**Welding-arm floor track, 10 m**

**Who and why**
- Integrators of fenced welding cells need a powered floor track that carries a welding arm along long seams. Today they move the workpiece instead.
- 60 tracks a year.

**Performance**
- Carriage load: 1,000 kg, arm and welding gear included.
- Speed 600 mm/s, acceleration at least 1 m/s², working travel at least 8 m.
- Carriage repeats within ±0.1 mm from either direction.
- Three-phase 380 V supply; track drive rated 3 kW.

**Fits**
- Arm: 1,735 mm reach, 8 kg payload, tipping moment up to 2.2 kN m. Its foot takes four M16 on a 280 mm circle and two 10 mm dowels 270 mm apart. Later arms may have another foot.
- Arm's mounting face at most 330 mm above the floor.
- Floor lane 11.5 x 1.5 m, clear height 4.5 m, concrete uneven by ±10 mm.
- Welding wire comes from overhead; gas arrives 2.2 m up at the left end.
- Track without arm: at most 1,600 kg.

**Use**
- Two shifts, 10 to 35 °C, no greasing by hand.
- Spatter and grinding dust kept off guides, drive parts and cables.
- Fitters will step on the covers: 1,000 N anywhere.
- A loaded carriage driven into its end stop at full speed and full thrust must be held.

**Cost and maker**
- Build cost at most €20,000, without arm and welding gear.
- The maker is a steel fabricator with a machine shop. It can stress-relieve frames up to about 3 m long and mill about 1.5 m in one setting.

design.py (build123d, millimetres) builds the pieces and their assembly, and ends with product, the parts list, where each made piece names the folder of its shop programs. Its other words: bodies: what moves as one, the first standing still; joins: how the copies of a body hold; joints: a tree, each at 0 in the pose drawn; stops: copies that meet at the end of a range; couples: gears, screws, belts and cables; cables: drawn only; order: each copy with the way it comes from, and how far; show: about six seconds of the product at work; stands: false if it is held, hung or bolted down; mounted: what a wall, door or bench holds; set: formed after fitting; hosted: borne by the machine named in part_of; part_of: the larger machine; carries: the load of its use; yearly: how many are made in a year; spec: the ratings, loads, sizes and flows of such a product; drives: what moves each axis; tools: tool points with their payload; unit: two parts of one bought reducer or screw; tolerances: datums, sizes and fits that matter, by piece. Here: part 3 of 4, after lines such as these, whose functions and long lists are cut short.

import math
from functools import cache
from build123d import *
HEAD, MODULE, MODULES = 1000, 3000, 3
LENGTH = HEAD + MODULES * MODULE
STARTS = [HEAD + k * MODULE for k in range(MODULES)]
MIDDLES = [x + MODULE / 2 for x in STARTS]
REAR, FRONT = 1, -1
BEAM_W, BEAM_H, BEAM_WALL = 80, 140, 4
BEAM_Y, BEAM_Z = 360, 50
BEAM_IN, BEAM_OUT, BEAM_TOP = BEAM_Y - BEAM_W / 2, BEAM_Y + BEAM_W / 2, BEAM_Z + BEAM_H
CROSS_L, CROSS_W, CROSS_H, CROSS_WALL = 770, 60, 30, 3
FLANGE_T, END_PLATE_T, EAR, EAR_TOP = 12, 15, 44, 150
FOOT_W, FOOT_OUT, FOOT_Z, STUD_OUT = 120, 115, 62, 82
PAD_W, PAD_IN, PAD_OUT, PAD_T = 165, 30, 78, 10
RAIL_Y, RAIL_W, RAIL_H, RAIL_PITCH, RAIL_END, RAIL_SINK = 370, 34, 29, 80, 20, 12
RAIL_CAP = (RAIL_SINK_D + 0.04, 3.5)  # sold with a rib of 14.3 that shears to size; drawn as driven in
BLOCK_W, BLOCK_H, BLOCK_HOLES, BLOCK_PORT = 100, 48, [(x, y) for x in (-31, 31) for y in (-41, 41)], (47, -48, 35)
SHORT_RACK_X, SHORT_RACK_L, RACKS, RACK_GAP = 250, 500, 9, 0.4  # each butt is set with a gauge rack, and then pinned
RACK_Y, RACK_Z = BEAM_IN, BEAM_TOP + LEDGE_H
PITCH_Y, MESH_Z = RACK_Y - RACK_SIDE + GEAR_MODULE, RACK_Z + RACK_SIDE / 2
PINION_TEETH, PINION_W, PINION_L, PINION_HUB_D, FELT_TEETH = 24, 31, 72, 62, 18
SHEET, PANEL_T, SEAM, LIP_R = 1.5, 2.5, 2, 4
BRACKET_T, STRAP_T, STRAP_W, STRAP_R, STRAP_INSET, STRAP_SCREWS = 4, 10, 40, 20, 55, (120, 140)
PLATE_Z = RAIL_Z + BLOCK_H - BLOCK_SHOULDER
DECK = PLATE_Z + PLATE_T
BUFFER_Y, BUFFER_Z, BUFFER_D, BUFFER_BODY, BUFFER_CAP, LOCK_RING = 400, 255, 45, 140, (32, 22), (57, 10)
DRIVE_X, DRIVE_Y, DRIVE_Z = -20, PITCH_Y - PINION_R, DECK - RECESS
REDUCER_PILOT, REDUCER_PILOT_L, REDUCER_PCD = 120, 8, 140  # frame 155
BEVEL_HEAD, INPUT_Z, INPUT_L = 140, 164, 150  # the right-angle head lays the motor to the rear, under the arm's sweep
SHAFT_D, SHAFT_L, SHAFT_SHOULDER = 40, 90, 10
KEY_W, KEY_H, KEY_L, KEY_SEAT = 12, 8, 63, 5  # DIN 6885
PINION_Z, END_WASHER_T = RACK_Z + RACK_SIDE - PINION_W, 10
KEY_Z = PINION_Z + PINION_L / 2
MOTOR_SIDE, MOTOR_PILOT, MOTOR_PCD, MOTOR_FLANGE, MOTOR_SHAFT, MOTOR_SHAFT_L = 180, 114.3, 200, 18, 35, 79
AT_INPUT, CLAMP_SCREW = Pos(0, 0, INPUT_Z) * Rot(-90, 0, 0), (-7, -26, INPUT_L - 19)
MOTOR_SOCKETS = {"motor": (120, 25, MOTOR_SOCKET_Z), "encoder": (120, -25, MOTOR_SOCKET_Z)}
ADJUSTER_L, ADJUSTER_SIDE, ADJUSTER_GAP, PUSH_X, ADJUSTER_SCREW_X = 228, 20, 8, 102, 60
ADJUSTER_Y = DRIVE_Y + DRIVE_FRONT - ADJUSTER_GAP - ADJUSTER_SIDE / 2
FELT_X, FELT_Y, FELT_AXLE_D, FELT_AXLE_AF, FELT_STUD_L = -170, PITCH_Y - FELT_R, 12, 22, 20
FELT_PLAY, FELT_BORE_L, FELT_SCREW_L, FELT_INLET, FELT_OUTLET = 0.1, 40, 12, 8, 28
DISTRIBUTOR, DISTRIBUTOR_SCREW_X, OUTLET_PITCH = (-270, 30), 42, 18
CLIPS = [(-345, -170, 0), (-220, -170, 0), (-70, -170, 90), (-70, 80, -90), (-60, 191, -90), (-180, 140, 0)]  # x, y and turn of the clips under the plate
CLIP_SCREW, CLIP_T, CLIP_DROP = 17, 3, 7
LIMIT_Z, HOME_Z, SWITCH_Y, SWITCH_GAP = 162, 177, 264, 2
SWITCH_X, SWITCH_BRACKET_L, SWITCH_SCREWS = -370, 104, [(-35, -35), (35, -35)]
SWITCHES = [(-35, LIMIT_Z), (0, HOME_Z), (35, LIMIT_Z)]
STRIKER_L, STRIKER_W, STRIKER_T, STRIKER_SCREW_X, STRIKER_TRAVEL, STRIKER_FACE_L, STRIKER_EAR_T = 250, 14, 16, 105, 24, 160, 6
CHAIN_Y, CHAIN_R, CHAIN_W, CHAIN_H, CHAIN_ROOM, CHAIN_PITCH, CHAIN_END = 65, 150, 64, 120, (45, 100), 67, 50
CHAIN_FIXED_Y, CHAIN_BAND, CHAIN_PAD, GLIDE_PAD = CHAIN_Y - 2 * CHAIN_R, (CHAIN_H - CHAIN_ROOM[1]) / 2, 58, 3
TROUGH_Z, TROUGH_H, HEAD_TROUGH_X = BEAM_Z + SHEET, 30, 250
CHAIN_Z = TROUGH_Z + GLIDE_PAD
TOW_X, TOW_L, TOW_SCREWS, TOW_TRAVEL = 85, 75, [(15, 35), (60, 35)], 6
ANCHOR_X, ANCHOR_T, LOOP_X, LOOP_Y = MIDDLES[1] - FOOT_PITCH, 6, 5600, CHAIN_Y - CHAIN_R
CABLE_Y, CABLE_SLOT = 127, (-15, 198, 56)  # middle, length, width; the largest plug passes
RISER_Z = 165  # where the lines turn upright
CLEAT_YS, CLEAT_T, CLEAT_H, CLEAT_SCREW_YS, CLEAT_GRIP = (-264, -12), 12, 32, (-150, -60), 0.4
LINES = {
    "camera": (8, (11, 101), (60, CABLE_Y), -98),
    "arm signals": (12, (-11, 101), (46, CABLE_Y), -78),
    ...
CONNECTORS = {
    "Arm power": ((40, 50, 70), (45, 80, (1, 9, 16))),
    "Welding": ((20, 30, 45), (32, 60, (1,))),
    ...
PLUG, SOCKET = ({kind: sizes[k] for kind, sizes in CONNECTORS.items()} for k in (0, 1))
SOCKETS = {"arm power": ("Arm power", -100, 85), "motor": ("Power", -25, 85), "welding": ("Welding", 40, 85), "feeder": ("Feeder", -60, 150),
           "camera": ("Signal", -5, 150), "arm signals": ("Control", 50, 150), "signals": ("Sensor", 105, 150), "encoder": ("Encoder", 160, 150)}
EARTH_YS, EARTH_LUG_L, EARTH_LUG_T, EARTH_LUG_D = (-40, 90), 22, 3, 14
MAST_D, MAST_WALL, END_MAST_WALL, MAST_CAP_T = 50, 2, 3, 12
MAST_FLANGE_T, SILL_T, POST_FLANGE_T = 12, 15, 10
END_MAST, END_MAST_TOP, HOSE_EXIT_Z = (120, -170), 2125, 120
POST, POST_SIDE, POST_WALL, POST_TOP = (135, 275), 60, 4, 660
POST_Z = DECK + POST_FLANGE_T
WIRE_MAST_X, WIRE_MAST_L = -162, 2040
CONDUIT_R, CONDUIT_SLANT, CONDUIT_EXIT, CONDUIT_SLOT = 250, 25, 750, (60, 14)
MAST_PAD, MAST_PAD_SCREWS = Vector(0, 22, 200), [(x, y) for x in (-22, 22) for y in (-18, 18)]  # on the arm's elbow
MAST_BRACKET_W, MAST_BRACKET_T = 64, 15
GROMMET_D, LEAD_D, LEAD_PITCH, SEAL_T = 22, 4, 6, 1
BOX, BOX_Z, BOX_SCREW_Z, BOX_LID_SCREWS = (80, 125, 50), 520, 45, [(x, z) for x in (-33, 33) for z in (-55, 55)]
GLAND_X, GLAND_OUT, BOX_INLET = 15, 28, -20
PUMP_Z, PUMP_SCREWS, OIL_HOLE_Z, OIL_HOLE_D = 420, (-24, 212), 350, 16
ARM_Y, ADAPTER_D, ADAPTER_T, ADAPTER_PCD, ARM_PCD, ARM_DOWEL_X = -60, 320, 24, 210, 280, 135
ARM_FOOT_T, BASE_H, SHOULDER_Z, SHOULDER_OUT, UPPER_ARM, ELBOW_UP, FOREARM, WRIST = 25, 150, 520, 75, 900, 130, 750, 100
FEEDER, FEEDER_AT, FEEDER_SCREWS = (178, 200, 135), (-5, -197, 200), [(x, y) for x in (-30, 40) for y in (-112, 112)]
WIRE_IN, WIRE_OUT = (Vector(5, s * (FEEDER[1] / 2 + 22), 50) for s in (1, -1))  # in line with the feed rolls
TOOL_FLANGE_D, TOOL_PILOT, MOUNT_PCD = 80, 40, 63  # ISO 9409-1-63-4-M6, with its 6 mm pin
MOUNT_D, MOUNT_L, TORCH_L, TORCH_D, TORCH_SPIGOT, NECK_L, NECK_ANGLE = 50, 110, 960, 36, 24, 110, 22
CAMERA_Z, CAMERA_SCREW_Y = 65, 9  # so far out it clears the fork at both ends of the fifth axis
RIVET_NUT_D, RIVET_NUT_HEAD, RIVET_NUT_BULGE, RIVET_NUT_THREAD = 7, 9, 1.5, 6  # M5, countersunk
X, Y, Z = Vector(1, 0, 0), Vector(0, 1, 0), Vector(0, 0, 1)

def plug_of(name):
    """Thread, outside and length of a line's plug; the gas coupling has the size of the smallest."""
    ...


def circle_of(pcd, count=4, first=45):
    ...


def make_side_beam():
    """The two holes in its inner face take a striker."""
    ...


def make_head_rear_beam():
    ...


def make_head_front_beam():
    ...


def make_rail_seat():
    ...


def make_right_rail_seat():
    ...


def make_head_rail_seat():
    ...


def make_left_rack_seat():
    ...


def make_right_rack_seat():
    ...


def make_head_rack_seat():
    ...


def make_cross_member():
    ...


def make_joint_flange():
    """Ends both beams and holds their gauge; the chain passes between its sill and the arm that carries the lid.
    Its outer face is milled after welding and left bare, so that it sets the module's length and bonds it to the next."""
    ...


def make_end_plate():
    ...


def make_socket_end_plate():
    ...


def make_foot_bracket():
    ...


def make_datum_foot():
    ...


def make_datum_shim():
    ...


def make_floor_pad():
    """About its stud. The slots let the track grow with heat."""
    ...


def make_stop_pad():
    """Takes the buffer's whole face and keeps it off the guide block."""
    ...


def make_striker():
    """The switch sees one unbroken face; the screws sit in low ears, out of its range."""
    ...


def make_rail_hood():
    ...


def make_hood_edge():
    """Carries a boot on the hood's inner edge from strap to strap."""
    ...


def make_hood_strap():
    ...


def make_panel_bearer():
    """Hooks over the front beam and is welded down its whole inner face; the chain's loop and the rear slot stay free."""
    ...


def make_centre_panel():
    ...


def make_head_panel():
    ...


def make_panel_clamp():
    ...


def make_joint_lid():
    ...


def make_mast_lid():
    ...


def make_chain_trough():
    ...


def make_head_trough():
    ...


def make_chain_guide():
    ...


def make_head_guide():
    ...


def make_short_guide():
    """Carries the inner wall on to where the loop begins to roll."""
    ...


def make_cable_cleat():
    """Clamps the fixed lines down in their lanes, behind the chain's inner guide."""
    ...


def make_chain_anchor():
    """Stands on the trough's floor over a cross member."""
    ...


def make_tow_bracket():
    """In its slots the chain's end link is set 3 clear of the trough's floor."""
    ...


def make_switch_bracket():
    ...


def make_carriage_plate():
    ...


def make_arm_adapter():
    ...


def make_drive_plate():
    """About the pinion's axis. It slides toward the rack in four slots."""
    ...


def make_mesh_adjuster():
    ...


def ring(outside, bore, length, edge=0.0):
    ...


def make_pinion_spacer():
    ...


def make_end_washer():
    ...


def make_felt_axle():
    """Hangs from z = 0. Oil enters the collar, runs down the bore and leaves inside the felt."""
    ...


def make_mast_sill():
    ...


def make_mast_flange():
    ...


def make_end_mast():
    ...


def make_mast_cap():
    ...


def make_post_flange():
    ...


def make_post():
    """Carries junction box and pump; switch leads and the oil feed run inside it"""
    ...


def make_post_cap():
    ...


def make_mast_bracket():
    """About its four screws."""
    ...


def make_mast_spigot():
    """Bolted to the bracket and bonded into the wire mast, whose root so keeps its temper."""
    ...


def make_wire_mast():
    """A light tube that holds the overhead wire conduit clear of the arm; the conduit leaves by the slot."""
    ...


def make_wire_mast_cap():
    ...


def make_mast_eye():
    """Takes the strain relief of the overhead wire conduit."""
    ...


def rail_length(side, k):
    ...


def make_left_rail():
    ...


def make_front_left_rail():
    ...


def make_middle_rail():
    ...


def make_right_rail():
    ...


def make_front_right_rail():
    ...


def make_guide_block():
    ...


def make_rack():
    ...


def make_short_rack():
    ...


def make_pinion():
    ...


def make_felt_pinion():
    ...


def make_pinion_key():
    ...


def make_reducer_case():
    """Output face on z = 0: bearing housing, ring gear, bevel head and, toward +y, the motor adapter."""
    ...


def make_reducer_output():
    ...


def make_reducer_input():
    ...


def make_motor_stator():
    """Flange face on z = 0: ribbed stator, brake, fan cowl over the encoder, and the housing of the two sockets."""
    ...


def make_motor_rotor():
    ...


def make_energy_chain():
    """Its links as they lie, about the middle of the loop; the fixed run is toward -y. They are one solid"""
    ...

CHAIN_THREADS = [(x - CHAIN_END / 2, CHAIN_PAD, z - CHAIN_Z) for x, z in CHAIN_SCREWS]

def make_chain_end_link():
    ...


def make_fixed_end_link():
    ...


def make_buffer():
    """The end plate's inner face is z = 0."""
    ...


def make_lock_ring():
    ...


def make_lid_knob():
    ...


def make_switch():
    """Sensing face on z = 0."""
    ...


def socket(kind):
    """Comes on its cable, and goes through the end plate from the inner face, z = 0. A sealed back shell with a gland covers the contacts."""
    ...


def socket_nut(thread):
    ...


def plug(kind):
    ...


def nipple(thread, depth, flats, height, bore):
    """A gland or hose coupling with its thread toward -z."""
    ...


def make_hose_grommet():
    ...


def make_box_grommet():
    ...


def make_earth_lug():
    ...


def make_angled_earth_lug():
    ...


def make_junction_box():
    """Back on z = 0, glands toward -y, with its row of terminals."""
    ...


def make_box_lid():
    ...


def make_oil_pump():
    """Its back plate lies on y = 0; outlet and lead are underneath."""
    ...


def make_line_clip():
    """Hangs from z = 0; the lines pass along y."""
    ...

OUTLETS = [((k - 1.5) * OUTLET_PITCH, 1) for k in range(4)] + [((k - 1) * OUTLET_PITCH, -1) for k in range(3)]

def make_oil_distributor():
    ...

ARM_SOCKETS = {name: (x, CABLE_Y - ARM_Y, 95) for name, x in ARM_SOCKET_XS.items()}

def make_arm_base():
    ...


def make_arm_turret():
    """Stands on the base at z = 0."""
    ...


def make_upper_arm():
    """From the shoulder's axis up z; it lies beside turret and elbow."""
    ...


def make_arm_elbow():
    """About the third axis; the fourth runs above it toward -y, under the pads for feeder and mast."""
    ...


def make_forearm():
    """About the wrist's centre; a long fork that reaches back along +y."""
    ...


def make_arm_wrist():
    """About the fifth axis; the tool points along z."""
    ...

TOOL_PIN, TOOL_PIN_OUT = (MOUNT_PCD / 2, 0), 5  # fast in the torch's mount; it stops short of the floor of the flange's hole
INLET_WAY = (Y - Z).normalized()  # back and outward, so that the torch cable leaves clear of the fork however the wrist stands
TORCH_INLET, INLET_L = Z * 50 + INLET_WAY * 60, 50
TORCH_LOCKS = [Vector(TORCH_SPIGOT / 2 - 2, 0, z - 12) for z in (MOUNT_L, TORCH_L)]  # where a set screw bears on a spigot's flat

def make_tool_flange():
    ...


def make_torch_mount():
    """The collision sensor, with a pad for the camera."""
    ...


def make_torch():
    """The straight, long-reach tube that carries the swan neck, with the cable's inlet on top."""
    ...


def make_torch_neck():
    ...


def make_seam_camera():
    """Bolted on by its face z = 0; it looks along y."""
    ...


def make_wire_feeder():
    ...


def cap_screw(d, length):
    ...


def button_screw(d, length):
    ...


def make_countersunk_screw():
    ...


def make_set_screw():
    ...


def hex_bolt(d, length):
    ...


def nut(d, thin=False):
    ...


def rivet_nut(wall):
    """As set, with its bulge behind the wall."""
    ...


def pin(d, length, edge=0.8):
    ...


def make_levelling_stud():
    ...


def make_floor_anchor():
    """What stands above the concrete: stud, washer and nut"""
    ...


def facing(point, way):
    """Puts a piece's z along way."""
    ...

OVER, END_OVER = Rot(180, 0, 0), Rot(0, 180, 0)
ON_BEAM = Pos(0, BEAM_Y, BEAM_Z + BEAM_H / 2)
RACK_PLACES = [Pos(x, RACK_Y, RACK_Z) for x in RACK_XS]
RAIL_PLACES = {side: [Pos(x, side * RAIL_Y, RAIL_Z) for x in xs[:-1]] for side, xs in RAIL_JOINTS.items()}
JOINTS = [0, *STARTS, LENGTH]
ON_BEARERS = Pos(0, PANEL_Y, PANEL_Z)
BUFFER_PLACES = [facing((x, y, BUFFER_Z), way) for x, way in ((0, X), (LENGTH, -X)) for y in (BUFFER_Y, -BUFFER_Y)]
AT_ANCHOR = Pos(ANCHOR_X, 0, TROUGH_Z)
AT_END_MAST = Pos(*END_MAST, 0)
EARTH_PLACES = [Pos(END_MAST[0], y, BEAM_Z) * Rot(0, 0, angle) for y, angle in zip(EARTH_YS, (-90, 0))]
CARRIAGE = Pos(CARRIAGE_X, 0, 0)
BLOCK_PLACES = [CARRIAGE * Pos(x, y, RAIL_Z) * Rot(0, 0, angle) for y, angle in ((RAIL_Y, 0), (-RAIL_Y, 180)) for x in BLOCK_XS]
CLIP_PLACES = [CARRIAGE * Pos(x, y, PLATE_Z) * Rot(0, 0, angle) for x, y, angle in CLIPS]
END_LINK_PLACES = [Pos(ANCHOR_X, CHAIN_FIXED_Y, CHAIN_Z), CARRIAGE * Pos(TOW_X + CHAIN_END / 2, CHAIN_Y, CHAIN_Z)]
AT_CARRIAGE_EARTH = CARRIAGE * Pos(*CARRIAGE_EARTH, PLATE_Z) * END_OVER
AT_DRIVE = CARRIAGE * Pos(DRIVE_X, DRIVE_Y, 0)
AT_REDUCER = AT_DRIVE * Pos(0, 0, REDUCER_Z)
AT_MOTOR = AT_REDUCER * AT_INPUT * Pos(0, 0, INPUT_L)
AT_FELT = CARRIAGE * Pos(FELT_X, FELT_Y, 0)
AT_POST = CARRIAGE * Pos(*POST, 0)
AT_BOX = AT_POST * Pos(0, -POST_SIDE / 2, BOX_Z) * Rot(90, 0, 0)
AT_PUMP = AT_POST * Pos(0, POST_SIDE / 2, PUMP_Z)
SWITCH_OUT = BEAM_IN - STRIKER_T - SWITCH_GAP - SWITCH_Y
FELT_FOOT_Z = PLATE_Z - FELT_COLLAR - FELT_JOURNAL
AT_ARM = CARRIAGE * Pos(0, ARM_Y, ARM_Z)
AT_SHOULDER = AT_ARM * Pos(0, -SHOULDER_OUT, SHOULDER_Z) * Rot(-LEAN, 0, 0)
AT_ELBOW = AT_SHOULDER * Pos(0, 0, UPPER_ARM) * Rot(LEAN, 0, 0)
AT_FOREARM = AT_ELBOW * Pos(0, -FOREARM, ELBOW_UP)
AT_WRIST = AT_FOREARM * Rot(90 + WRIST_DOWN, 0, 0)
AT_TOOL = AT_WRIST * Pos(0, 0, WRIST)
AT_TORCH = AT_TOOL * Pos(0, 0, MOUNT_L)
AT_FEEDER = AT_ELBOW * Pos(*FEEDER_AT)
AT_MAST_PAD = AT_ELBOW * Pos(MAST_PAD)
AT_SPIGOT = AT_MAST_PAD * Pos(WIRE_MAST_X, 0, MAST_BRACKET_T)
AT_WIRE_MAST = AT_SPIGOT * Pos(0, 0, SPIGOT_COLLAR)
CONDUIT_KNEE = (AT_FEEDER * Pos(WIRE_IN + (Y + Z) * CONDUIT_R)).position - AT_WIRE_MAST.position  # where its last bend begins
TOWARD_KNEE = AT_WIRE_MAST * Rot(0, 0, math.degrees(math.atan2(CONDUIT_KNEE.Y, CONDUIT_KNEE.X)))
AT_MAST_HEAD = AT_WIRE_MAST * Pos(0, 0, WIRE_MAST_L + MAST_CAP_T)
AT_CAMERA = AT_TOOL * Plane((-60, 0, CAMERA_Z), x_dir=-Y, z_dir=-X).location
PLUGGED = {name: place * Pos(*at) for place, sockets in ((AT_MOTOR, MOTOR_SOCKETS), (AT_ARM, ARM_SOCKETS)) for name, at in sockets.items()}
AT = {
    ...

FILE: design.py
    "Mount screw": [AT_TOOL * Pos(*p, 8) for p in circle_of(MOUNT_PCD)],
    "Torch set screw": [at * facing(tip + X * 10, X) for at, tip in zip((AT_TOOL, AT_TORCH), TORCH_LOCKS)],
    "Camera screw": [AT_CAMERA * Pos(s * CAMERA_SCREW_Y, 0, 10) for s in (-1, 1)],
}
# Rivet nuts by the wall they are set in: the screws that go into them, and what each clamps
RIVETED = {
    "Beam rivet nut": (BEAM_WALL, {"Strap screw": STRAP_T, "Striker screw": STRIKER_EAR_T, "Box screw": 4 + SEAL_T, "Pump screw": 4}),
    "Trough rivet nut": (CROSS_WALL, {"Trough screw": 2 * SHEET, "Cleat screw": SHEET + CLEAT_H, "Anchor screw": SHEET + ANCHOR_T}),
}
AT |= {piece: [at * Pos(0, 0, -grip) for screw, grip in grips.items() for at in AT[screw]] for piece, (_, grips) in RIVETED.items()}


# ---------------------------------------------------------------- cables, welds and order


def via(body, place, *points):
    """Points with their directions, given about a place."""
    return [[body, [round(v, 2) for v in (place * Pos(*p)).position], [round(v, 4) for v in turn(place, d)]] for p, d in points]


def turn(place, way):
    return ((place * Pos(*way)).position - place.position).normalized()


def fixed_way(name):
    """From where a line enters the track, along its lane in the trough, and round the chain."""
    d, (out, up), _, lane = LINES[name]
    z, low, r = CHAIN_Z + up, TROUGH_Z + d / 2, CHAIN_R + out
    if name == "gas":
        way = via("frame", AT_END_MAST, ((0, 0, END_MAST_TOP + 2), -Z), ((0, 0, HOSE_EXIT_Z + 28), -Z), ((28, 0, HOSE_EXIT_Z), X))
    elif name == "earth":
        way = via("frame", EARTH_PLACES[0], ((0, 2 * EARTH_LUG_L, EARTH_LUG_D / 2 + SHEET), Y))
    else:
        kind, *at = SOCKETS[name]
        way = via("frame", Pos(), ((SOCKET[kind][1], *at), X))
    entry = way[-1][1][2]
    return way + via("frame", Pos(), ((380, lane, entry), X), ((680, lane, low), X), ((ANCHOR_X - 700, lane, low), X), ((ANCHOR_X - 400, lane, z), X),
                     ((ANCHOR_X - CHAIN_END, LOOP_Y - r, z), X), ((LOOP_X, LOOP_Y - r, z), X), ((LOOP_X + r, LOOP_Y, z), Y), ((LOOP_X, LOOP_Y + r, z), -X))


def riser(name):
    """Out of the chain's end, aslant from under the panels and upright in the open slot, in bends of three diameters."""
    d, (out, up), (x, y), _ = LINES[name]
    start, corner, r = Vector(x, CHAIN_Y + out, CHAIN_Z + up), Vector(x, y, RISER_Z - (y - CABLE_Y) / 2), 3 * d
    slant = (corner - start).normalized()
    tangent = r * math.tan(math.acos(slant.Z) / 2)
    return via("carriage", CARRIAGE, ((TOW_X + CHAIN_END, start.Y, start.Z), -X), (start + X * r, -X), (start + slant * r, slant),
               (corner - slant * tangent, slant), (corner + Z * tangent, Z))


def chain_line(name):
    d, _, (x, y), _ = LINES[name]
    way = fixed_way(name) + riser(name)
    way += via("carriage", CARRIAGE, ((x, y, PLATE_Z - EARTH_LUG_L if name == "earth" else PLATE_Z + 5), Z))
    if name in DECK_LANES:
        way += via("carriage", CARRIAGE, ((x, y, DECK + 13), Z), *DECK_LANES[name])
    if name in PLUGGED:
        way += via("carriage", PLUGGED[name], ((0, 0, -plug_of(name)[2]), Z))
    if name == "signals":
        way += via("carriage", AT["Gland"][0], ((0, 0, 28), -Z), ((0, 0, -BOX[1] / 2 - 8), -Z))
    colour = {"motor": "orange", "encoder": "green", "gas": "blue", "signals": "grey", "earth": "yellow"}.get(name, "black")
    return {"d": d, "finish": f"{colour} plastic", "through": way}


def wire_conduit():
    """Down the mast, aslant out of its slot and in one wide bend into the feeder"""
    slant = math.radians(CONDUIT_SLANT)
    way, aside, down = (math.sin(slant), 0, -math.cos(slant)), CONDUIT_R * (1 - math.cos(slant)), CONDUIT_R * math.sin(slant)
    reach, knee = math.hypot(CONDUIT_KNEE.X, CONDUIT_KNEE.Y), CONDUIT_KNEE.Z
    return {"d": 8, "finish": "black plastic", "through": via(
        "elbow", TOWARD_KNEE, ((0, 0, WIRE_MAST_L + 2), -Z), ((0, 0, CONDUIT_EXIT + down), -Z), ((aside, 0, CONDUIT_EXIT), way), ((reach - aside, 0, knee + down), way),
        ((reach, 0, knee), -Z)) + via("elbow", AT_FEEDER, (WIRE_IN, -Y))}


def switch_lead(k):
    """Under the plate, up the post and into the back of the junction box."""
    x, z = SWITCH_X + SWITCHES[k][0], SWITCHES[k][1]
    lane, level, riser, inlet = CLIPS[4][1] + 5 * (k - 1), PLATE_Z - 32, POST[0] + LEAD_PITCH * (1 - k), BOX_Z + BOX_INLET
    back = POST[1] - POST_SIDE / 2
    return {"d": LEAD_D, "finish": "grey plastic", "through": via(
        "carriage", CARRIAGE, ((x, SWITCH_Y + SWITCH_OUT - 52, z), -Y), ((x + 60, lane, z + 12), (1, 0, 0.4)), ((-170, lane, level), X),
        ((CLIPS[4][0], lane, PLATE_Z - CLIP_DROP), X), ((60, lane, level), X),
        ((riser, POST[1] - 25, level), Y), ((riser, POST[1] - 5, level + 20), Z), ((riser, POST[1] - 5, inlet - 18), Z), ((riser, back + 7, inlet), -Y),
        ((riser, back - 6, inlet), -Y), ((riser, back - 24, BOX_Z + 8), Z))}


def oil_line(k):
    """From the distributor to a block or, the second, to the felt pinion."""
    x, side = OUTLETS[k]
    x, level = DISTRIBUTOR[0] + x, PLATE_Z - CLIP_DROP
    way = via("carriage", CARRIAGE, ((x, DISTRIBUTOR[1] + 24 * side, level), Y * side))
    if k == 1:
        way += via("carriage", AT_FELT, ((0, -FELT_AXLE_AF / 2 - 14, PLATE_Z - FELT_INLET), Y))
    else:
        if k == 3:
            way += via("carriage", CARRIAGE, ((x + 35, CLIPS[3][1], level), X), ((45, CLIPS[3][1], level), X), ((75, 110, level), Y), ((75, 225, level), Y), ((125, 302, level), X))
        if side < 0:
            way += via("carriage", CLIP_PLACES[k - 4], ((0, 0, -CLIP_DROP), -Y))
        way += via("carriage", BLOCK_PLACES[max(k - 1, 0)], (BLOCK_PORT, Y))
    return {"d": 4, "finish": "white plastic", "through": way}


# Over the mesh adjuster, and back between reducer and post
DECK_LANES = {"motor": [((52, 193, 335), (1, 2, 0)), ((78, 270, 335), Y), ((80, 380, 335), Y)], "encoder": [((80, 215, 365), Y), ((82, 380, 370), Y)], "signals": []}
TORCH_BOW = [(-330, 150, (0, -1, 1)), (-570, 250, -Y), (-745, 75, -Z)]  # y and z from the feeder, and the way
CABLES = [
    *[chain_line(name) for name in LINES],
    *[switch_lead(k) for k in range(len(SWITCHES))],
    *[oil_line(k) for k in range(len(OUTLETS))],
    {"d": 6, "finish": "white plastic", "through": via("carriage", AT_PUMP, ((0, 55, -14), -Z), ((0, 26, OIL_HOLE_Z - PUMP_Z), -Y), ((0, -6, OIL_HOLE_Z - PUMP_Z), -Y))
     + via("carriage", AT_POST, ((0, 4, OIL_HOLE_Z - 20), -Z), ((0, 4, PLATE_Z - 55), -Z), ((-30, -10, PLATE_Z - 88), (-1, -0.6, 0)))
     + via("carriage", CARRIAGE, ((-20, 175, PLATE_Z - 88), -X), ((-150, 172, PLATE_Z - 20), (-1, 0, 0.7)))
     + via("carriage", CLIP_PLACES[5], ((0, 5, -CLIP_DROP), -Y), ((0, 0, -CLIP_DROP), -Y), ((0, -45, -16), -Y))
     + via("carriage", CARRIAGE, ((DISTRIBUTOR[0] + 62, DISTRIBUTOR[1], PLATE_Z - 9), -X))},  # oil feed
    {"d": 6, "finish": "grey plastic", "through": via("carriage", AT["Gland"][1], ((0, 0, -BOX[1] / 2 - 8), Z), ((0, 0, 28), Z))
     + via("carriage", AT_PUMP, ((38, -50, -50), Y), ((38, 20, -50), Y), ((25, 55, -14), Z))},  # pump lead
    wire_conduit(),
    *[{"d": d, "finish": "black rubber", "through": via("elbow", AT_ELBOW, ((x, -40, ELBOW_UP + math.sqrt(68**2 - x**2)), Z))
       + via("elbow", AT_FEEDER, ((x - FEEDER_AT[0], FEEDER[1] / 2, 52), -Y))} for x, d in ((-26, 16), (20, 8), (32, 8))],  # welding current, gas and control to the feeder
    {"d": 24, "finish": "dark grey rubber", "through": via("elbow", AT_FEEDER, (WIRE_OUT, -Y), *[((WIRE_OUT.X, y, z), way) for y, z, way in TORCH_BOW])
     + via("flange", AT_TORCH, (TORCH_INLET + INLET_WAY * INLET_L, -INLET_WAY))},  # torch cable; its bow pays out as the wrist turns
    {"d": 6, "finish": "black rubber", "through": via("elbow", AT_FEEDER, ((-40, -FEEDER[1] / 2, 50), -Y), *[((-11, y, z), way) for y, z, way in TORCH_BOW])
     + via("flange", AT_TOOL, ((-108, 45, -60), (0, -0.5, 1)), ((-108, 0, CAMERA_Z - 35), Z))},  # camera lead, tied along it
]


def copies(piece, count=None):
    return [f"{piece}-{k + 1}" for k in range(count or len(AT[piece]))]


def within(piece, start, end, side=0):
    """The copies between two places along the track; side 1 is the rear, -1 the front."""
    return [name for name, at in zip(copies(piece), AT[piece]) if start <= at.position.X < end and (at * Pos(0, 1, 0)).position.Y * side >= 0]


def put(names, way=None, travel=60):
    names = [names] if isinstance(names, str) else names
    return {"put": names} if way is None else {"put": names, "from": [round(v, 4) for v in way], "travel": travel}


def group(name, *steps):
    return {"group": name, "steps": list(steps)}


def nearest(piece, point):
    return min(zip(copies(piece), AT[piece]), key=lambda copy: (copy[1].position - point).length)[0]


def tube_at(point):
    """The tube in whose wall a rivet nut sits."""
    if point.Z > DECK:
        return "Post-1"
    if point.Z < FOOT_Z:
        return nearest("Cross member", point)
    return nearest("Side beam", point) if point.X > HEAD else "Head rear beam-1" if point.Y > 0 else "Head front beam-1"


RIVET_NUTS = [(name, tube_at(at.position), turn(at, Z)) for piece in RIVETED for name, at in zip(copies(piece), AT[piece])]


def set_rivet_nuts(*tubes):
    batches = [([name for name, tube, out in RIVET_NUTS if tube in tubes and out.dot(way) > 0.9], way) for way in (Z, Y, -Y)]
    return [put(names, way, 200) for names, way in batches if names]


def weldment(k):
    """The welds and the order of the head (k = 0) or of a module, with its rivet nuts and trough fitted after painting."""
    span = JOINTS[k:k + 2]
    rear, front = copies("Side beam")[2 * k - 2:2 * k] if k else ("Head rear beam-1", "Head front beam-1")
    rack_seats = [f"Left rack seat-{k}", f"Right rack seat-{k}"] if k else ["Head rack seat-1"]
    rail_seats = [f"Rail seat-{k}", f"Right rail seat-{k}"] if k else ["Head rail seat-1"]
    flanges, bearers = within("Joint flange", *span), within("Panel bearer", *span)
    ties = within("Cross member", *span) + ([] if k else ["Mast sill-1"])
    feet = {side: within("Foot bracket" if k else "Datum foot", *span, side) for side in (1, -1)}
    welds = [[n, rear, "weld"] for n in flanges + ties + rack_seats + feet[1]] + [[n, front, "weld"] for n in flanges + ties + rail_seats + bearers + feet[-1]]
    steps = [
        group(f"weldment {k}", put(rear), put(flanges[0], -X), put(flanges[1], X), put(front, Z, 200), put(ties, -Z),
              *[put(n, Z) for n in rack_seats + rail_seats], put(bearers, Z), put(feet[1], Y, 150), put(feet[-1], -Y, 150)),
        group(f"module {k}", put(f"@weldment {k}"), *set_rivet_nuts(rear, front, *ties), put(f"Chain trough-{k}" if k else "Head trough-1", X, span[1] - span[0] + 50),
              put([guide for n in ("Head guide", "Chain guide", "Short guide") for guide in within(n, *span)], X, span[1] - span[0] + 50),
              put(within("Trough screw", *span), Z, 200))]
    return welds, steps


WELDMENTS = [weldment(k) for k in range(MODULES + 1)]
RAILS = {REAR: ["Left rail-1", "Middle rail-1", "Middle rail-2", "Right rail-1"], FRONT: ["Front left rail-1", "Middle rail-3", "Middle rail-4", "Front right rail-1"]}
RACK_LENGTHS = [*copies("Rack", RACKS), "Short rack-1"]
ALL_SOCKETS, ALL_PLUGS = ([name for kind in CONNECTORS for name in copies(f"{kind} {half}")] for half in ("socket", "plug"))
WIRE_MAST = ["Wire mast-1", "Wire mast cap-1", "Mast eye-1"]
UPRIGHTS = {"end mast": ["Mast flange-1", "End mast-1", "Mast cap-1"], "post": ["Post flange-1", "Post-1", "Post cap-1"], "wire mast": WIRE_MAST}
ALONG = (-HEAD, LENGTH + HEAD)
TOOL_WAY = turn(AT_TOOL, Z)
S235, S355, DC01, DX51D = "mild steel S235", "structural steel S355", "steel DC01", "galvanised steel DX51D"
FREE_CUTTING, ALUMINIUM = "free-cutting steel 11SMnPb30", "aluminium 6061-T6"
FRAME, HOOD, BLACK, PALE, GREY, ZINC, BLACKENED = "#333335 paint", "#4a4a4d paint", "#19191a paint", "#dadad8 paint", "#858588 paint", "zinc steel", "blackened steel"
ARM = "six-axis arc-welding arm, 1735 reach, 8 kg payload, with its servo motors, brakes, encoders and gears"
MOTOR = "AC servo motor 400 V 3 kW, 19 N m, 1500 rpm, flange 180, with 24 V brake, absolute encoder, thermal protector and forced cooling"
REDUCER = "right-angle planetary reducer 10:1, frame 155, 450 N m rated, 720 N m peak, 4 arcmin"
TORCH = "long-reach MIG welding torch 350 A with collision sensor"
CHAIN = "energy chain, 45 x 100 inside, radius 150, with glide pads for running on its side, separators, a shelf and two strain-relief end links with brass inserts"
RATINGS = {"Arm power": ("26-pole 500 V 16 A", "chrome", 300), "Welding": ("insulated 400 A welding", "black plastic", 140), "Power": ("9-pole 630 V 30 A", "chrome", 110),
           "Control": ("17-pole 125 V 7 A", "chrome", 90), "Feeder": ("7-pole 125 V 7 A", "chrome", 90), "Signal": ("8-pole 30 V 2 A", "chrome", 45),
           "Sensor": ("7-pole 30 V 2 A", "chrome", 45), "Encoder": ("6-pole 30 V 2 A", "chrome", 45)}  # of the connectors, with finish and grams
ENCLOSURE = "die-cast terminal box 125 x 80 x 57, IP65, ten terminals"


def made(material, finish, *names):
    return {n: {"folder": n.lower().replace(" ", "_"), "material": material, "finish": finish} for n in names}


def standard(what, *names, finish=None):
    return {n: {"bought": what} | ({"finish": finish} if finish else {}) for n in names}


def bought(what, material, finish, grams, *threads):
    return {"bought": what, "material": material, "finish": finish, "grams": grams, "threads": [t for some in threads for t in some]}


def threads(d, pitch, mouths, way, length, male=False):
    return [{"male": male, "d": d, "pitch": pitch, "from": list(Vector(p)), "to": list(Vector(p) + way * length)} for p in mouths]


def hinge(name, on, moves, place, way, limits=None):
    return {"name": name, "type": "hinge", "on": on, "moves": moves, "at": list(place.position), "axis": list(turn(place, way))} | ({"range": limits} if limits else {})


if __name__ == "__main__":
    assembly = Compound(children=[
        *[at * make_side_beam() for at in AT["Side beam"]],  # Side beam
        Pos(HEAD / 2, 0, 0) * ON_BEAM * make_head_rear_beam(),  # Head rear beam-1
        Pos(HEAD / 2, 0, 0) * Rot(0, 0, 180) * ON_BEAM * make_head_front_beam(),  # Head front beam-1
        *[at * make_joint_flange() for at in AT["Joint flange"]],  # Joint flange
        *[at * make_cross_member() for at in AT["Cross member"]],  # Cross member
        *[Pos(x, -RAIL_Y, BEAM_TOP) * make_rail_seat() for x in STARTS],  # Rail seat
        *[Pos(x, -RAIL_Y, BEAM_TOP) * make_right_rail_seat() for x in MIDDLES],  # Right rail seat
        Pos(0, -RAIL_Y, BEAM_TOP) * make_head_rail_seat(),  # Head rail seat-1
        *[Pos(x, RACK_Y, BEAM_TOP) * make_left_rack_seat() for x in STARTS],  # Left rack seat
        *[Pos(x, RACK_Y, BEAM_TOP) * make_right_rack_seat() for x in MIDDLES],  # Right rack seat
        Pos(0, RACK_Y, BEAM_TOP) * make_head_rack_seat(),  # Head rack seat-1
        *[at * make_panel_bearer() for at in AT["Panel bearer"]],  # Panel bearer
        Pos(END_MAST[0], 0, BEAM_Z) * make_mast_sill(),  # Mast sill-1

        *[at * make_foot_bracket() for at in AT["Foot bracket"]],  # Foot bracket
        *[at * make_floor_pad() for at in AT["Floor pad"]],  # Floor pad
        *[at * make_levelling_stud() for at in AT["Levelling stud"]],  # Levelling stud
        *[at * nut(20) for at in AT["Levelling nut"]],  # Levelling nut
        *[at * nut(20) for at in AT["Foot lock nut"]],  # Foot lock nut
        *[at * make_datum_foot() for at in AT["Datum foot"]],  # Datum foot
        *[at * make_datum_shim() for at in AT["Datum shim"]],  # Datum shim
        *[at * make_floor_anchor() for at in AT["Floor anchor"]],  # Floor anchor
        *[at * pin(12, 24, 1.2) for at in AT["Flange dowel"]],  # Flange dowel
        *[at * hex_bolt(16, 45) for at in AT["Flange bolt"]],  # Flange bolt
        *[at * nut(16) for at in AT["Flange nut"]],  # Flange nut
        Pos(-END_PLATE_T, 0, 0) * make_socket_end_plate(),  # Socket end plate-1
        Pos(LENGTH, 0, 0) * make_end_plate(),  # End plate-1
        *[at * socket("Arm power") for at in AT["Arm power socket"]],  # Arm power socket
        *[at * socket("Welding") for at in AT["Welding socket"]],  # Welding socket
        *[at * socket("Power") for at in AT["Power socket"]],  # Power socket
        *[at * socket("Control") for at in AT["Control socket"]],  # Control socket
        *[at * socket("Feeder") for at in AT["Feeder socket"]],  # Feeder socket
        *[at * socket("Signal") for at in AT["Signal socket"]],  # Signal socket
        *[at * socket("Sensor") for at in AT["Sensor socket"]],  # Sensor socket
        *[at * socket("Encoder") for at in AT["Encoder socket"]],  # Encoder socket
        *[at * socket_nut(32) for at in AT["Welding socket nut"]],  # Welding socket nut
        *[at * socket_nut(25) for at in AT["Socket nut"]],  # Socket nut
        *[at * socket_nut(20) for at in AT["Signal socket nut"]],  # Signal socket nut
        *[at * make_earth_lug() for at in EARTH_PLACES],  # Earth lug
        AT_CARRIAGE_EARTH * make_angled_earth_lug(),  # Angled earth lug-1
        *[at * cap_screw(8, 14) for at in AT["Earth screw"]],  # Earth screw
        *[at * make_buffer() for at in BUFFER_PLACES],  # Buffer
        *[at * make_lock_ring() for at in AT["Lock ring"]],  # Lock ring
        RAIL_PLACES[REAR][0] * make_left_rail(),  # Left rail-1
        RAIL_PLACES[FRONT][0] * make_front_left_rail(),  # Front left rail-1
        *[at * make_middle_rail() for side in (REAR, FRONT) for at in RAIL_PLACES[side][1:-1]],  # Middle rail
        RAIL_PLACES[REAR][-1] * make_right_rail(),  # Right rail-1
        RAIL_PLACES[FRONT][-1] * make_front_right_rail(),  # Front right rail-1
        *[at * cap_screw(8, 30) for at in AT["Rail screw"]],  # Rail screw
        *[at * pin(*RAIL_CAP, 0) for at in AT["Rail cap"]],  # Rail cap
        *[at * make_rack() for at in RACK_PLACES],  # Rack
        Pos(SHORT_RACK_X, RACK_Y, RACK_Z) * make_short_rack(),  # Short rack-1
        *[at * cap_screw(8, 30) for at in AT["Rack screw"]],  # Rack screw
        *[at * pin(8, 40) for at in AT["Rack pin"]],  # Rack pin
        *[at * make_hood_strap() for at in AT["Hood strap"]],  # Hood strap
        *[at * rivet_nut(BEAM_WALL) for at in AT["Beam rivet nut"]],  # Beam rivet nut
        *[at * rivet_nut(CROSS_WALL) for at in AT["Trough rivet nut"]],  # Trough rivet nut
        *[at * button_screw(5, 25) for at in AT["Strap screw"]],  # Strap screw
        *[at * make_rail_hood() for at in AT["Rail hood"]],  # Rail hood
        *[at * make_hood_edge() for at in AT["Hood edge"]],  # Hood edge
        *[at * button_screw(5, 8) for at in AT["Hood screw"]],  # Hood screw
        *[Pos(x, 0, 0) * ON_BEARERS * make_centre_panel() for x in STARTS],  # Centre panel
        ON_BEARERS * make_head_panel(),  # Head panel-1
        *[at * make_joint_lid() for at in AT["Joint lid"]],  # Joint lid
        ON_BEARERS * make_mast_lid(),  # Mast lid-1
        *[at * make_lid_knob() for at in AT["Lid knob"]],  # Lid knob
        *[at * button_screw(6, 12) for at in AT["Knob screw"]],  # Knob screw
        *[at * make_panel_clamp() for at in AT["Panel clamp"]],  # Panel clamp
        *[at * button_screw(5, 12) for at in AT["Panel screw"]],  # Panel screw
        *[at * button_screw(5, 10) for at in AT["Lid screw"]],  # Lid screw
        *[Pos(x, 0, BEAM_Z) * make_chain_trough() for x in STARTS],  # Chain trough
        Pos(0, 0, BEAM_Z) * make_head_trough(),  # Head trough-1
        *[at * make_chain_guide() for at in AT["Chain guide"]],  # Chain guide
        *[at * make_head_guide() for at in AT["Head guide"]],  # Head guide
        *[at * make_short_guide() for at in AT["Short guide"]],  # Short guide
        *[at * button_screw(5, 16) for at in AT["Trough screw"]],  # Trough screw
        *[at * make_cable_cleat() for at in AT["Cable cleat"]],  # Cable cleat
        *[at * cap_screw(5, 45) for at in AT["Cleat screw"]],  # Cleat screw
        Pos(LOOP_X, LOOP_Y, CHAIN_Z) * make_energy_chain(),  # Energy chain-1
        END_LINK_PLACES[0] * make_fixed_end_link(),  # Fixed end link-1
        END_LINK_PLACES[1] * make_chain_end_link(),  # Chain end link-1
        AT_ANCHOR * make_chain_anchor(),  # Chain anchor-1
        *[at * cap_screw(5, 20) for at in AT["Anchor screw"]],  # Anchor screw
        *[at * hex_bolt(6, 16) for at in AT["Chain bolt"]],  # Chain bolt
        *[at * make_striker() for at in AT["Striker"]],  # Striker
        *[at * cap_screw(5, 20) for at in AT["Striker screw"]],  # Striker screw
        AT_END_MAST * Pos(0, 0, BEAM_Z) * make_mast_flange(),  # Mast flange-1
        AT_END_MAST * Pos(0, 0, BEAM_Z + MAST_FLANGE_T) * make_end_mast(),  # End mast-1
        *[at * cap_screw(8, 25) for at in AT["Mast screw"]],  # Mast screw
        AT_END_MAST * Pos(0, 0, END_MAST_TOP) * make_mast_cap(),  # Mast cap-1
        *[at * nipple(16, 10, 19, 28, 6) for at in AT["Mast coupling"]],  # Mast coupling
        AT_END_MAST * facing((MAST_D / 2, 0, HOSE_EXIT_Z), X) * make_hose_grommet(),  # Hose grommet-1
        *[at * make_guide_block() for at in AT["Guide block"]],  # Guide block
        CARRIAGE * Pos(0, 0, PLATE_Z) * make_carriage_plate(),  # Carriage plate-1
        *[at * cap_screw(10, 20) for at in AT["Block screw"]],  # Block screw
        *[at * make_stop_pad() for at in AT["Stop pad"]],  # Stop pad
        *[at * make_countersunk_screw() for at in AT["Stop pad screw"]],  # Stop pad screw
        *[at * make_line_clip() for at in AT["Line clip"]],  # Line clip
        *[at * button_screw(6, 12) for at in AT["Clip screw"]],  # Clip screw
        CARRIAGE * Pos(TOW_X, CHAIN_Y + CHAIN_PAD, PLATE_Z) * make_tow_bracket(),  # Tow bracket-1
        CARRIAGE * Pos(SWITCH_X, SWITCH_Y, PLATE_Z) * make_switch_bracket(),  # Switch bracket-1
        *[at * cap_screw(6, 16) for at in AT["Bracket screw"]],  # Bracket screw
        *[at * make_switch() for at in AT["Switch"]],  # Switch
        *[at * nut(12, thin=True) for at in AT["Switch nut"]],  # Switch nut
        CARRIAGE * Pos(*DISTRIBUTOR, PLATE_Z) * make_oil_distributor(),  # Oil distributor-1
        *[at * cap_screw(6, 30) for at in AT["Distributor screw"]],  # Distributor screw
        AT_FELT * Pos(0, 0, PLATE_Z) * make_felt_axle(),  # Felt axle-1
        AT_FELT * Pos(0, 0, MESH_Z) * make_felt_pinion(),  # Felt pinion-1
        AT_FELT * Pos(0, 0, FELT_FOOT_Z) * OVER * ring(18, 6.4, 1.6),  # Felt washer-1
        AT_FELT * Pos(0, 0, FELT_FOOT_Z - 1.6) * OVER * button_screw(6, 10),  # Felt screw-1
        AT_FELT * facing((0, -FELT_AXLE_AF / 2, PLATE_Z - FELT_INLET), -Y) * nipple(5, 4, 9, 14, 2),  # Oil fitting-1
        AT_DRIVE * Pos(0, 0, DRIVE_Z) * make_drive_plate(),  # Drive plate-1
        AT_REDUCER * make_reducer_case(),  # Reducer case-1
        AT_REDUCER * make_reducer_output(),  # Reducer output-1
        AT_REDUCER * AT_INPUT * make_reducer_input(),  # Reducer input-1
        AT_REDUCER * AT_INPUT * facing(CLAMP_SCREW, -X) * cap_screw(8, 25),  # Clamp screw-1
        *[at * cap_screw(10, 25) for at in AT["Reducer screw"]],  # Reducer screw
        AT_DRIVE * Pos(0, 0, PINION_Z + PINION_L) * make_pinion_spacer(),  # Pinion spacer-1
        AT_DRIVE * Pos(0, SHAFT_D / 2 - KEY_SEAT, KEY_Z) * make_pinion_key(),  # Pinion key-1
        AT_DRIVE * Pos(0, 0, MESH_Z) * make_pinion(),  # Pinion-1
        AT_DRIVE * Pos(0, 0, PINION_Z - END_WASHER_T) * make_end_washer(),  # End washer-1
        AT_DRIVE * Pos(0, 0, PINION_Z - END_WASHER_T) * OVER * hex_bolt(16, 40),  # Pinion bolt-1
        *[at * ring(20, 10.5, 2) for at in AT["Drive washer"]],  # Drive washer
        *[at * cap_screw(10, 40) for at in AT["Drive bolt"]],  # Drive bolt
        CARRIAGE * Pos(DRIVE_X, ADJUSTER_Y, DECK + ADJUSTER_SIDE / 2) * make_mesh_adjuster(),  # Mesh adjuster-1
        *[at * cap_screw(8, 35) for at in AT["Adjuster screw"]],  # Adjuster screw
        *[at * hex_bolt(8, 40) for at in AT["Push screw"]],  # Push screw
        *[at * nut(8) for at in AT["Push lock nut"]],  # Push lock nut
        AT_MOTOR * make_motor_stator(),  # Motor stator-1
        AT_MOTOR * make_motor_rotor(),  # Motor rotor-1
        *[at * cap_screw(12, 35) for at in AT["Motor screw"]],  # Motor screw
        *[at * plug("Arm power") for at in AT["Arm power plug"]],  # Arm power plug
        *[at * plug("Welding") for at in AT["Welding plug"]],  # Welding plug
        *[at * plug("Power") for at in AT["Power plug"]],  # Power plug
        *[at * plug("Control") for at in AT["Control plug"]],  # Control plug
        *[at * plug("Feeder") for at in AT["Feeder plug"]],  # Feeder plug
        *[at * plug("Signal") for at in AT["Signal plug"]],  # Signal plug
        *[at * plug("Encoder") for at in AT["Encoder plug"]],  # Encoder plug
        PLUGGED["gas"] * OVER * nipple(12, 10, 15, plug_of("gas")[2], 6),  # Gas coupling-1
        AT_POST * Pos(0, 0, DECK) * make_post_flange(),  # Post flange-1
        AT_POST * Pos(0, 0, POST_Z) * make_post(),  # Post-1
        AT_POST * Pos(0, 0, POST_TOP) * make_post_cap(),  # Post cap-1
        *[at * cap_screw(8, 25) for at in AT["Post screw"]],  # Post screw
        AT_BOX * make_junction_box(),  # Junction box-1
        AT_BOX * Pos(0, 0, BOX[2]) * make_box_lid(),  # Box lid-1
        AT_BOX * Pos(0, BOX_INLET, 4) * make_box_grommet(),  # Box grommet-1
        *[at * ring(10, 5.3, SEAL_T) for at in AT["Sealing washer"]],  # Sealing washer
        *[at * button_screw(5, 16) for at in AT["Box screw"]],  # Box screw
        *[at * cap_screw(4, 16) for at in AT["Box lid screw"]],  # Box lid screw
        *[at * nipple(16, 8, 19, 25, 8.5) for at in AT["Gland"]],  # Gland
        AT_PUMP * make_oil_pump(),  # Oil pump-1
        *[at * button_screw(5, 16) for at in AT["Pump screw"]],  # Pump screw
        AT_ARM * Pos(0, 0, -ADAPTER_T) * make_arm_adapter(),  # Arm adapter-1
        *[at * cap_screw(12, 30) for at in AT["Adapter screw"]],  # Adapter screw
        *[at * pin(10, 50, 1) for at in AT["Arm dowel"]],  # Arm dowel
        AT_ARM * make_arm_base(),  # Arm base-1
        *[at * cap_screw(16, 45) for at in AT["Arm screw"]],  # Arm screw
        AT_ARM * Pos(0, 0, BASE_H) * make_arm_turret(),  # Arm turret-1
        AT_SHOULDER * make_upper_arm(),  # Upper arm-1
        AT_ELBOW * make_arm_elbow(),  # Arm elbow-1
        AT_FOREARM * make_forearm(),  # Forearm-1
        AT_WRIST * make_arm_wrist(),  # Arm wrist-1
        AT_TOOL * make_tool_flange(),  # Tool flange-1
        AT_FEEDER * make_wire_feeder(),  # Wire feeder-1
        *[at * cap_screw(6, 16) for at in AT["Feeder screw"]],  # Feeder screw
        AT_MAST_PAD * make_mast_bracket(),  # Mast bracket-1
        *[at * cap_screw(8, 30) for at in AT["Wire mast screw"]],  # Wire mast screw
        AT_SPIGOT * make_mast_spigot(),  # Mast spigot-1
        AT_SPIGOT * Pos(0, 0, -MAST_BRACKET_T) * OVER * ring(30, 17, 3),  # Spigot washer-1
        AT_SPIGOT * Pos(0, 0, -MAST_BRACKET_T - 3) * OVER * hex_bolt(16, 50),  # Spigot bolt-1
        TOWARD_KNEE * make_wire_mast(),  # Wire mast-1
        AT_WIRE_MAST * Pos(0, 0, WIRE_MAST_L) * make_wire_mast_cap(),  # Wire mast cap-1
        AT_MAST_HEAD * Pos(-20, 0, 0) * make_mast_eye(),  # Mast eye-1
        AT_TOOL * make_torch_mount(),  # Torch mount-1
        *[at * cap_screw(6, 16) for at in AT["Mount screw"]],  # Mount screw
        AT_TOOL * Pos(*TOOL_PIN, -TOOL_PIN_OUT) * pin(6, 12, 0.6),  # Tool dowel-1
        AT_TORCH * facing(TORCH_INLET, INLET_WAY) * nipple(20, 10, 27, INLET_L, 6),  # Torch connector-1
        *[at * make_set_screw() for at in AT["Torch set screw"]],  # Torch set screw
        AT_TORCH * make_torch(),  # Torch-1
        AT_TORCH * Pos(0, 0, TORCH_L) * make_torch_neck(),  # Torch neck-1
        AT_CAMERA * make_seam_camera(),  # Seam camera-1
        *[at * cap_screw(5, 20) for at in AT["Camera screw"]],  # Camera screw
    ])

ORIGIN = [(0, 0, 0)]
product = {
    "name": "Semi-enclosed linear robot track, 10 m, with welding arm",
    "yearly": 60,
    "pieces": {
        **made(S235, FRAME, "Side beam", "Head rear beam", "Head front beam", "Joint flange", "Cross member", "Rail seat", "Right rail seat", "Head rail seat",
               "Left rack seat", "Right rack seat", "Head rack seat", "Mast sill", "Foot bracket", "Datum foot", "Mast flange", "End mast", "Mast cap"),
        **made(S355, FRAME, "Panel bearer"),
        **made(S355, ZINC, "Hood strap"),
        **made(S235, GREY, "Floor pad"),
        **made(ALUMINIUM, "aluminium", "Mast spigot"),
        **made(ALUMINIUM, GREY, "Mast bracket", "Wire mast", "Wire mast cap", "Mast eye"),
        **made(S235, BLACK, "Post flange", "Post", "Post cap"),
        **made(S235, ZINC, "Datum shim", "Chain anchor", "Tow bracket", "Switch bracket", "Striker"),
        **made(S235, BLACKENED, "Mesh adjuster", "Stop pad"),
        **made(S355, BLACK, "End plate", "Socket end plate"),
        **made(S355, PALE, "Carriage plate"),
        **made(S355, BLACKENED, "Drive plate", "Arm adapter"),
        **made(DC01, HOOD, "Rail hood"),
        **made(S235, HOOD, "Hood edge"),
        **made(S235, PALE, "Centre panel", "Head panel"),
        **made(DX51D, ZINC, "Joint lid", "Mast lid", "Panel clamp", "Chain trough", "Head trough", "Chain guide", "Head guide", "Short guide"),
        **made("acetal (POM)", "black plastic", "Cable cleat"),
        **made(FREE_CUTTING, BLACKENED, "Pinion spacer", "End washer"),
        "Felt axle": {"folder": "felt_axle", "material": FREE_CUTTING, "finish": BLACKENED, "threads": threads(12, 1.75, [(0, 0, 4)], Z, FELT_STUD_L - 4, True)},
        **standard("ROD M20x105", "Levelling stud", finish=GREY),
        **standard("ISO4032 M20", "Levelling nut", "Foot lock nut"),
        **standard("ISO4017 M16x45", "Flange bolt", finish=BLACKENED),
        **standard("ISO4032 M16", "Flange nut", finish=BLACKENED),
        **standard("ISO2338 12x24", "Flange dowel"),
        **standard("ISO2338 8x40", "Rack pin"),
        **standard("ISO2338 10x50", "Arm dowel"),
        **standard("ISO2338 6x12", "Tool dowel"),
        **standard("ISO4026 M6x10", "Torch set screw"),
        **standard("ISO4017 M16x50", "Spigot bolt", finish=BLACKENED),
        **standard("ISO7089 M16", "Spigot washer"),
        **standard("ISO4017 M6x16", "Chain bolt"),
        **standard("ISO4017 M16x40", "Pinion bolt"),
        **standard("ISO4762 M10x40", "Drive bolt"),
        **standard("ISO4017 M8x40", "Push screw"),
        **standard("ISO4032 M8", "Push lock nut"),
        **standard("ISO4035 M12x1", "Switch nut"),
        **standard("ISO7089 M10", "Drive washer"),
        **standard("ISO4762 M4x16", "Box lid screw"),
        **standard("ISO4762 M5x20", "Anchor screw", "Striker screw", "Camera screw"),
        **standard("ISO4762 M5x45", "Cleat screw"),
        **standard("ISO4762 M6x16", "Bracket screw", "Feeder screw", "Mount screw"),
        **standard("ISO4762 M6x30", "Distributor screw"),
        **standard("ISO4762 M8x14", "Earth screw"),
        **standard("ISO4762 M8x25", "Clamp screw", "Mast screw", "Post screw"),
        **standard("ISO4762 M8x30", "Rail screw", "Rack screw", "Wire mast screw", finish=BLACKENED),
        **standard("ISO4762 M8x35", "Adjuster screw"),
        **standard("ISO4762 M10x20", "Block screw"),
        **standard("ISO4762 M10x25", "Reducer screw"),
        **standard("ISO4762 M12x30", "Adapter screw"),
        **standard("ISO4762 M12x35", "Motor screw"),
        **standard("ISO4762 M16x45", "Arm screw"),
        **standard("ISO7380 M5x8", "Hood screw", finish=BLACKENED),
        **standard("ISO7380 M5x10", "Lid screw"),
        **standard("ISO7380 M5x12", "Panel screw"),
        **standard("ISO7380 M5x16", "Trough screw", "Box screw", "Pump screw"),
        **standard("ISO7380 M5x25", "Strap screw"),
        **standard("ISO7380 M6x10", "Felt screw"),
        **standard("ISO7380 M6x12", "Knob screw", "Clip screw"),
        **standard("ISO10642 M5x20", "Stop pad screw"),
        **{piece: bought("knurled countersunk blind rivet nut M5 for a 7 mm hole, grip 1.5 to 4", "steel", ZINC, 2,
                         threads(5, 0.8, [(0, 0, -wall - RIVET_NUT_BULGE)], -Z, RIVET_NUT_THREAD)) | {"set": True} for piece, (wall, _) in RIVETED.items()},
        "Sealing washer": bought("bonded sealing washer M5", "steel", ZINC, 0.5),
        "Line clip": bought("screw-down mount with cable tie", "PA6", "black plastic", 2),
        "Felt washer": bought("large washer 6.4 x 18 x 1.6 to ISO 7093", "steel", ZINC, 3),
        "Floor anchor": bought("resin floor anchor M12 with washer and nut", "steel", ZINC, 50, threads(12, 1.75, ORIGIN, -Z, PAD_T, True)) | {"hosted": True},
        **{name.split("-")[0]: bought(f"profile guide rail size 35, {rail_length(side, k):g} long, hardened and ground", "steel", "steel", round(6.3 * rail_length(side, k)))
           for side, run in RAILS.items() for k, name in enumerate(run)},
        "Rail cap": bought("closing cap C8 for rail holes", "acetal (POM)", "dark green plastic", 0.6),
        "Guide block": bought("flanged linear ball guide block size 35, 49 kN, with wipers and oil fitting", "steel", "steel", 1560,
                              threads(10, 1.5, [(x, y, BLOCK_H) for x, y in BLOCK_HOLES], -Z, 18)),
        "Rack": bought("helical rack module 3, 29 x 29 x 1000, hardened and ground", "steel", BLACKENED, 5600),
        "Short rack": bought("helical rack module 3, 29 x 29 x 500, hardened and ground", "steel", BLACKENED, 2800),
        "Pinion": bought("helical pinion module 3, 24 teeth, with hub, bore 40, case-hardened and ground", "steel", "steel", 1340),
        "Felt pinion": bought("helical felt oiling pinion module 3, 18 teeth", "felt", "white felt", 40),
        "Pinion key": bought("parallel key 12 x 8 x 63 to DIN 6885 A", "steel", "steel", 46),
        "Reducer case": bought(REDUCER, "steel", "aluminium", 17500, threads(10, 1.5, circle_of(REDUCER_PCD), Z, 20),
                               threads(12, 1.75, [(x, INPUT_L, INPUT_Z + z) for x, z in circle_of(MOTOR_PCD)], -Y, 24)),
        "Reducer output": bought(REDUCER, "steel", "steel", 5000, threads(16, 2, [(0, 0, -SHAFT_L)], Z, 36)),
        "Reducer input": bought(REDUCER, "steel", "steel", 1500, threads(8, 1.25, [(1, *CLAMP_SCREW[1:])], X, 18)),
        "Motor stator": bought(MOTOR, "steel", BLACK, 16500, *[threads(plug_of(n)[0], 1, [at], Z, 12) for n, at in MOTOR_SOCKETS.items()]),
        "Motor rotor": bought(MOTOR, "steel", "steel", 5000),
        "Energy chain": bought(CHAIN, "PA6", "black plastic", 10500),
        **{n: bought(CHAIN, "PA6", "black plastic", 280, threads(6, 1, CHAIN_THREADS, -Y, 15)) for n in ("Chain end link", "Fixed end link")},
        "Buffer": bought("hydraulic shock absorber M45 x 1.5, stroke 50, 680 J, with cap", "steel", BLACKENED, 1400,
                         threads(BUFFER_D, 1.5, [(0, 0, -END_PLATE_T - LOCK_RING[1] - 2)], Z, BUFFER_BODY, True)),
        "Lock ring": bought("slotted lock ring M45 x 1.5", "steel", BLACKENED, 70, threads(BUFFER_D, 1.5, ORIGIN, Z, LOCK_RING[1])),
        "Lid knob": bought("mushroom knob 50 with M6 brass bush", "bakelite", "black plastic", 35, threads(6, 1, ORIGIN, Z, 12)),
        "Switch": bought("inductive proximity switch M12 x 1, 4 mm, 24 V, PNP, normally closed", "brass", "chrome", 30, threads(12, 1, [(0, 0, 2)], Z, 46, True)),
        **{f"{kind} socket": bought(f"keyed {what} panel socket M{SOCKET[kind][0]} x 1.5, IP67, with back shell and cable gland", "brass", finish, grams + 40,
                                    threads(SOCKET[kind][0], 1.5, ORIGIN, Z, END_PLATE_T + 16, True)) for kind, (what, finish, grams) in RATINGS.items()},
        **{f"{kind} plug": bought(f"keyed round {what} plug", "brass", finish, grams, threads(PLUG[kind][0], 1, ORIGIN, Z, 10, True))
           for kind, (what, finish, grams) in RATINGS.items()},
        **{n: bought(f"lock nut M{d} x 1.5", "brass", "chrome", 15, threads(d, 1.5, ORIGIN, Z, 5))
           for n, d in (("Welding socket nut", 32), ("Socket nut", 25), ("Signal socket nut", 20))},
        "Gas coupling": bought("push-in gas hose coupling M12 x 1", "brass", "brass", 60, threads(12, 1, ORIGIN, -Z, 10, True)),
        "Mast coupling": bought("bulkhead quick coupling M16 x 1.5", "brass", BLACKENED, 70, threads(16, 1.5, ORIGIN, -Z, 10, True)),
        "Oil fitting": bought("push-in fitting M5 for 4 mm tube", "brass", "brass", 6, threads(5, 0.8, ORIGIN, -Z, 4, True)),
        "Gland": bought("cable gland M16 x 1.5 for 5 to 10 mm", "PA6", "black plastic", 9, threads(16, 1.5, ORIGIN, -Z, 8, True)),
        "Hose grommet": bought("open grommet for a 22 mm hole", "rubber", "black rubber", 2),
        "Box grommet": bought("sealing grommet for a 22 mm hole and three 4 mm leads", "rubber", "black rubber", 5),
        "Earth lug": bought("crimped tube terminal M8 for 50 mm2", "copper", ZINC, 30),
        "Angled earth lug": bought("crimped tube terminal M8 for 50 mm2, bent 90 degrees", "copper", ZINC, 30),
        "Junction box": bought(ENCLOSURE, "aluminium", FRAME, 380, threads(4, 0.7, [(x, y, BOX[2]) for x, y in BOX_LID_SCREWS], -Z, 12),
                               threads(16, 1.5, [(s * GLAND_X, -BOX[1] / 2, GLAND_OUT) for s in (-1, 1)], Y, 5)),
        "Box lid": bought(ENCLOSURE, "aluminium", FRAME, 110),
        "Oil pump": bought("electric lubrication pump 24 V 20 W, 0.4 litre", "aluminium", "dark grey plastic", 1400),
        "Oil distributor": bought("metering oil distributor, seven outlets", "brass", "brass", 350),
        "Arm base": bought(ARM, "cast iron", BLACK, 45000, *[threads(plug_of(n)[0], 1, [at], Z, 12) for n, at in ARM_SOCKETS.items()]),
        "Arm turret": bought(ARM, "cast iron", BLACK, 50000),
        "Upper arm": bought(ARM, "aluminium", "#232324 paint", 28000),
        "Arm elbow": bought(ARM, "aluminium", BLACK, 24000, threads(6, 1, [Vector(FEEDER_AT) + Vector(p) for p in FEEDER_SCREWS], -Z, 14),
                            threads(8, 1.25, [MAST_PAD + Vector(p) for p in MAST_PAD_SCREWS], -Z, 20)),
        "Forearm": bought(ARM, "aluminium", BLACK, 12000),
        "Arm wrist": bought(ARM, "aluminium", BLACK, 2500),
        "Tool flange": bought(ARM, "steel", "steel", 700, threads(6, 1, circle_of(MOUNT_PCD), -Z, 12)),
        "Wire feeder": bought("four-roll welding wire feeder 42 V 100 W", "aluminium", "#9fa6a3 paint", 6000),
        "Torch mount": bought(TORCH, "aluminium", BLACK, 800, threads(6, 1, TORCH_LOCKS[:1], X, 15),
                              threads(5, 0.8, [(-60, s * CAMERA_SCREW_Y, CAMERA_Z) for s in (-1, 1)], X, 12)),
        "Torch connector": bought(TORCH, "brass", "brass", 150, threads(20, 1.5, ORIGIN, -Z, 10, True)),
        "Torch": bought(TORCH, "aluminium", "aluminium", 1600, threads(6, 1, TORCH_LOCKS[1:], X, 8), threads(20, 1.5, [TORCH_INLET], -INLET_WAY, 12)),
        "Torch neck": bought(TORCH, "copper", BLACKENED, 350),
        "Seam camera": bought("laser seam-finding camera 24 V 8 W", "aluminium", BLACK, 450),
    },
    "bodies": {
        "frame": [],
        "carriage": [
            *[f"{n}-1" for n in ("Carriage plate", "Tow bracket", "Switch bracket", "Oil distributor", "Felt axle", "Felt washer", "Felt screw", "Oil fitting", "Drive plate",
                                 "Reducer case", "Mesh adjuster", "Motor stator", "Gas coupling", "Post flange", "Post", "Post cap",
                                 "Junction box", "Box lid", "Box grommet", "Angled earth lug", "Chain end link", "Oil pump", "Arm adapter", "Arm base")],
            *[c for n in ("Guide block", "Block screw", "Bracket screw", "Switch", "Switch nut", "Distributor screw", "Reducer screw", "Drive washer", "Drive bolt",
                          "Adjuster screw", "Push screw", "Push lock nut", "Motor screw", "Gland", "Post screw", "Box screw", "Box lid screw",
                          "Sealing washer", "Stop pad", "Stop pad screw", "Line clip", "Clip screw", "Pump screw", "Adapter screw", "Arm dowel", "Arm screw") for c in copies(n)],
            *copies("Chain bolt")[4:], *ALL_PLUGS, "Earth screw-3", *[name for name, tube, _ in RIVET_NUTS if tube == "Post-1"]],
        "pinion": ["Reducer output-1", "Pinion spacer-1", "Pinion key-1", "Pinion-1", "End washer-1", "Pinion bolt-1"],
        "rotor": ["Motor rotor-1", "Reducer input-1", "Clamp screw-1"],
        "felt wheel": ["Felt pinion-1"],
        "turret": ["Arm turret-1"],
        "upper arm": ["Upper arm-1"],
        "elbow": ["Arm elbow-1", "Wire feeder-1", *copies("Feeder screw"), *WIRE_MAST, *copies("Wire mast screw"), "Mast coupling-2",
                  "Mast bracket-1", "Mast spigot-1", "Spigot washer-1", "Spigot bolt-1"],
        "forearm": ["Forearm-1"],
        "wrist": ["Arm wrist-1"],
        "flange": ["Tool flange-1", "Torch mount-1", "Torch connector-1", "Torch-1", "Torch neck-1", "Seam camera-1", *copies("Mount screw"), *copies("Camera screw"),
                   "Tool dowel-1", *copies("Torch set screw")],
    },
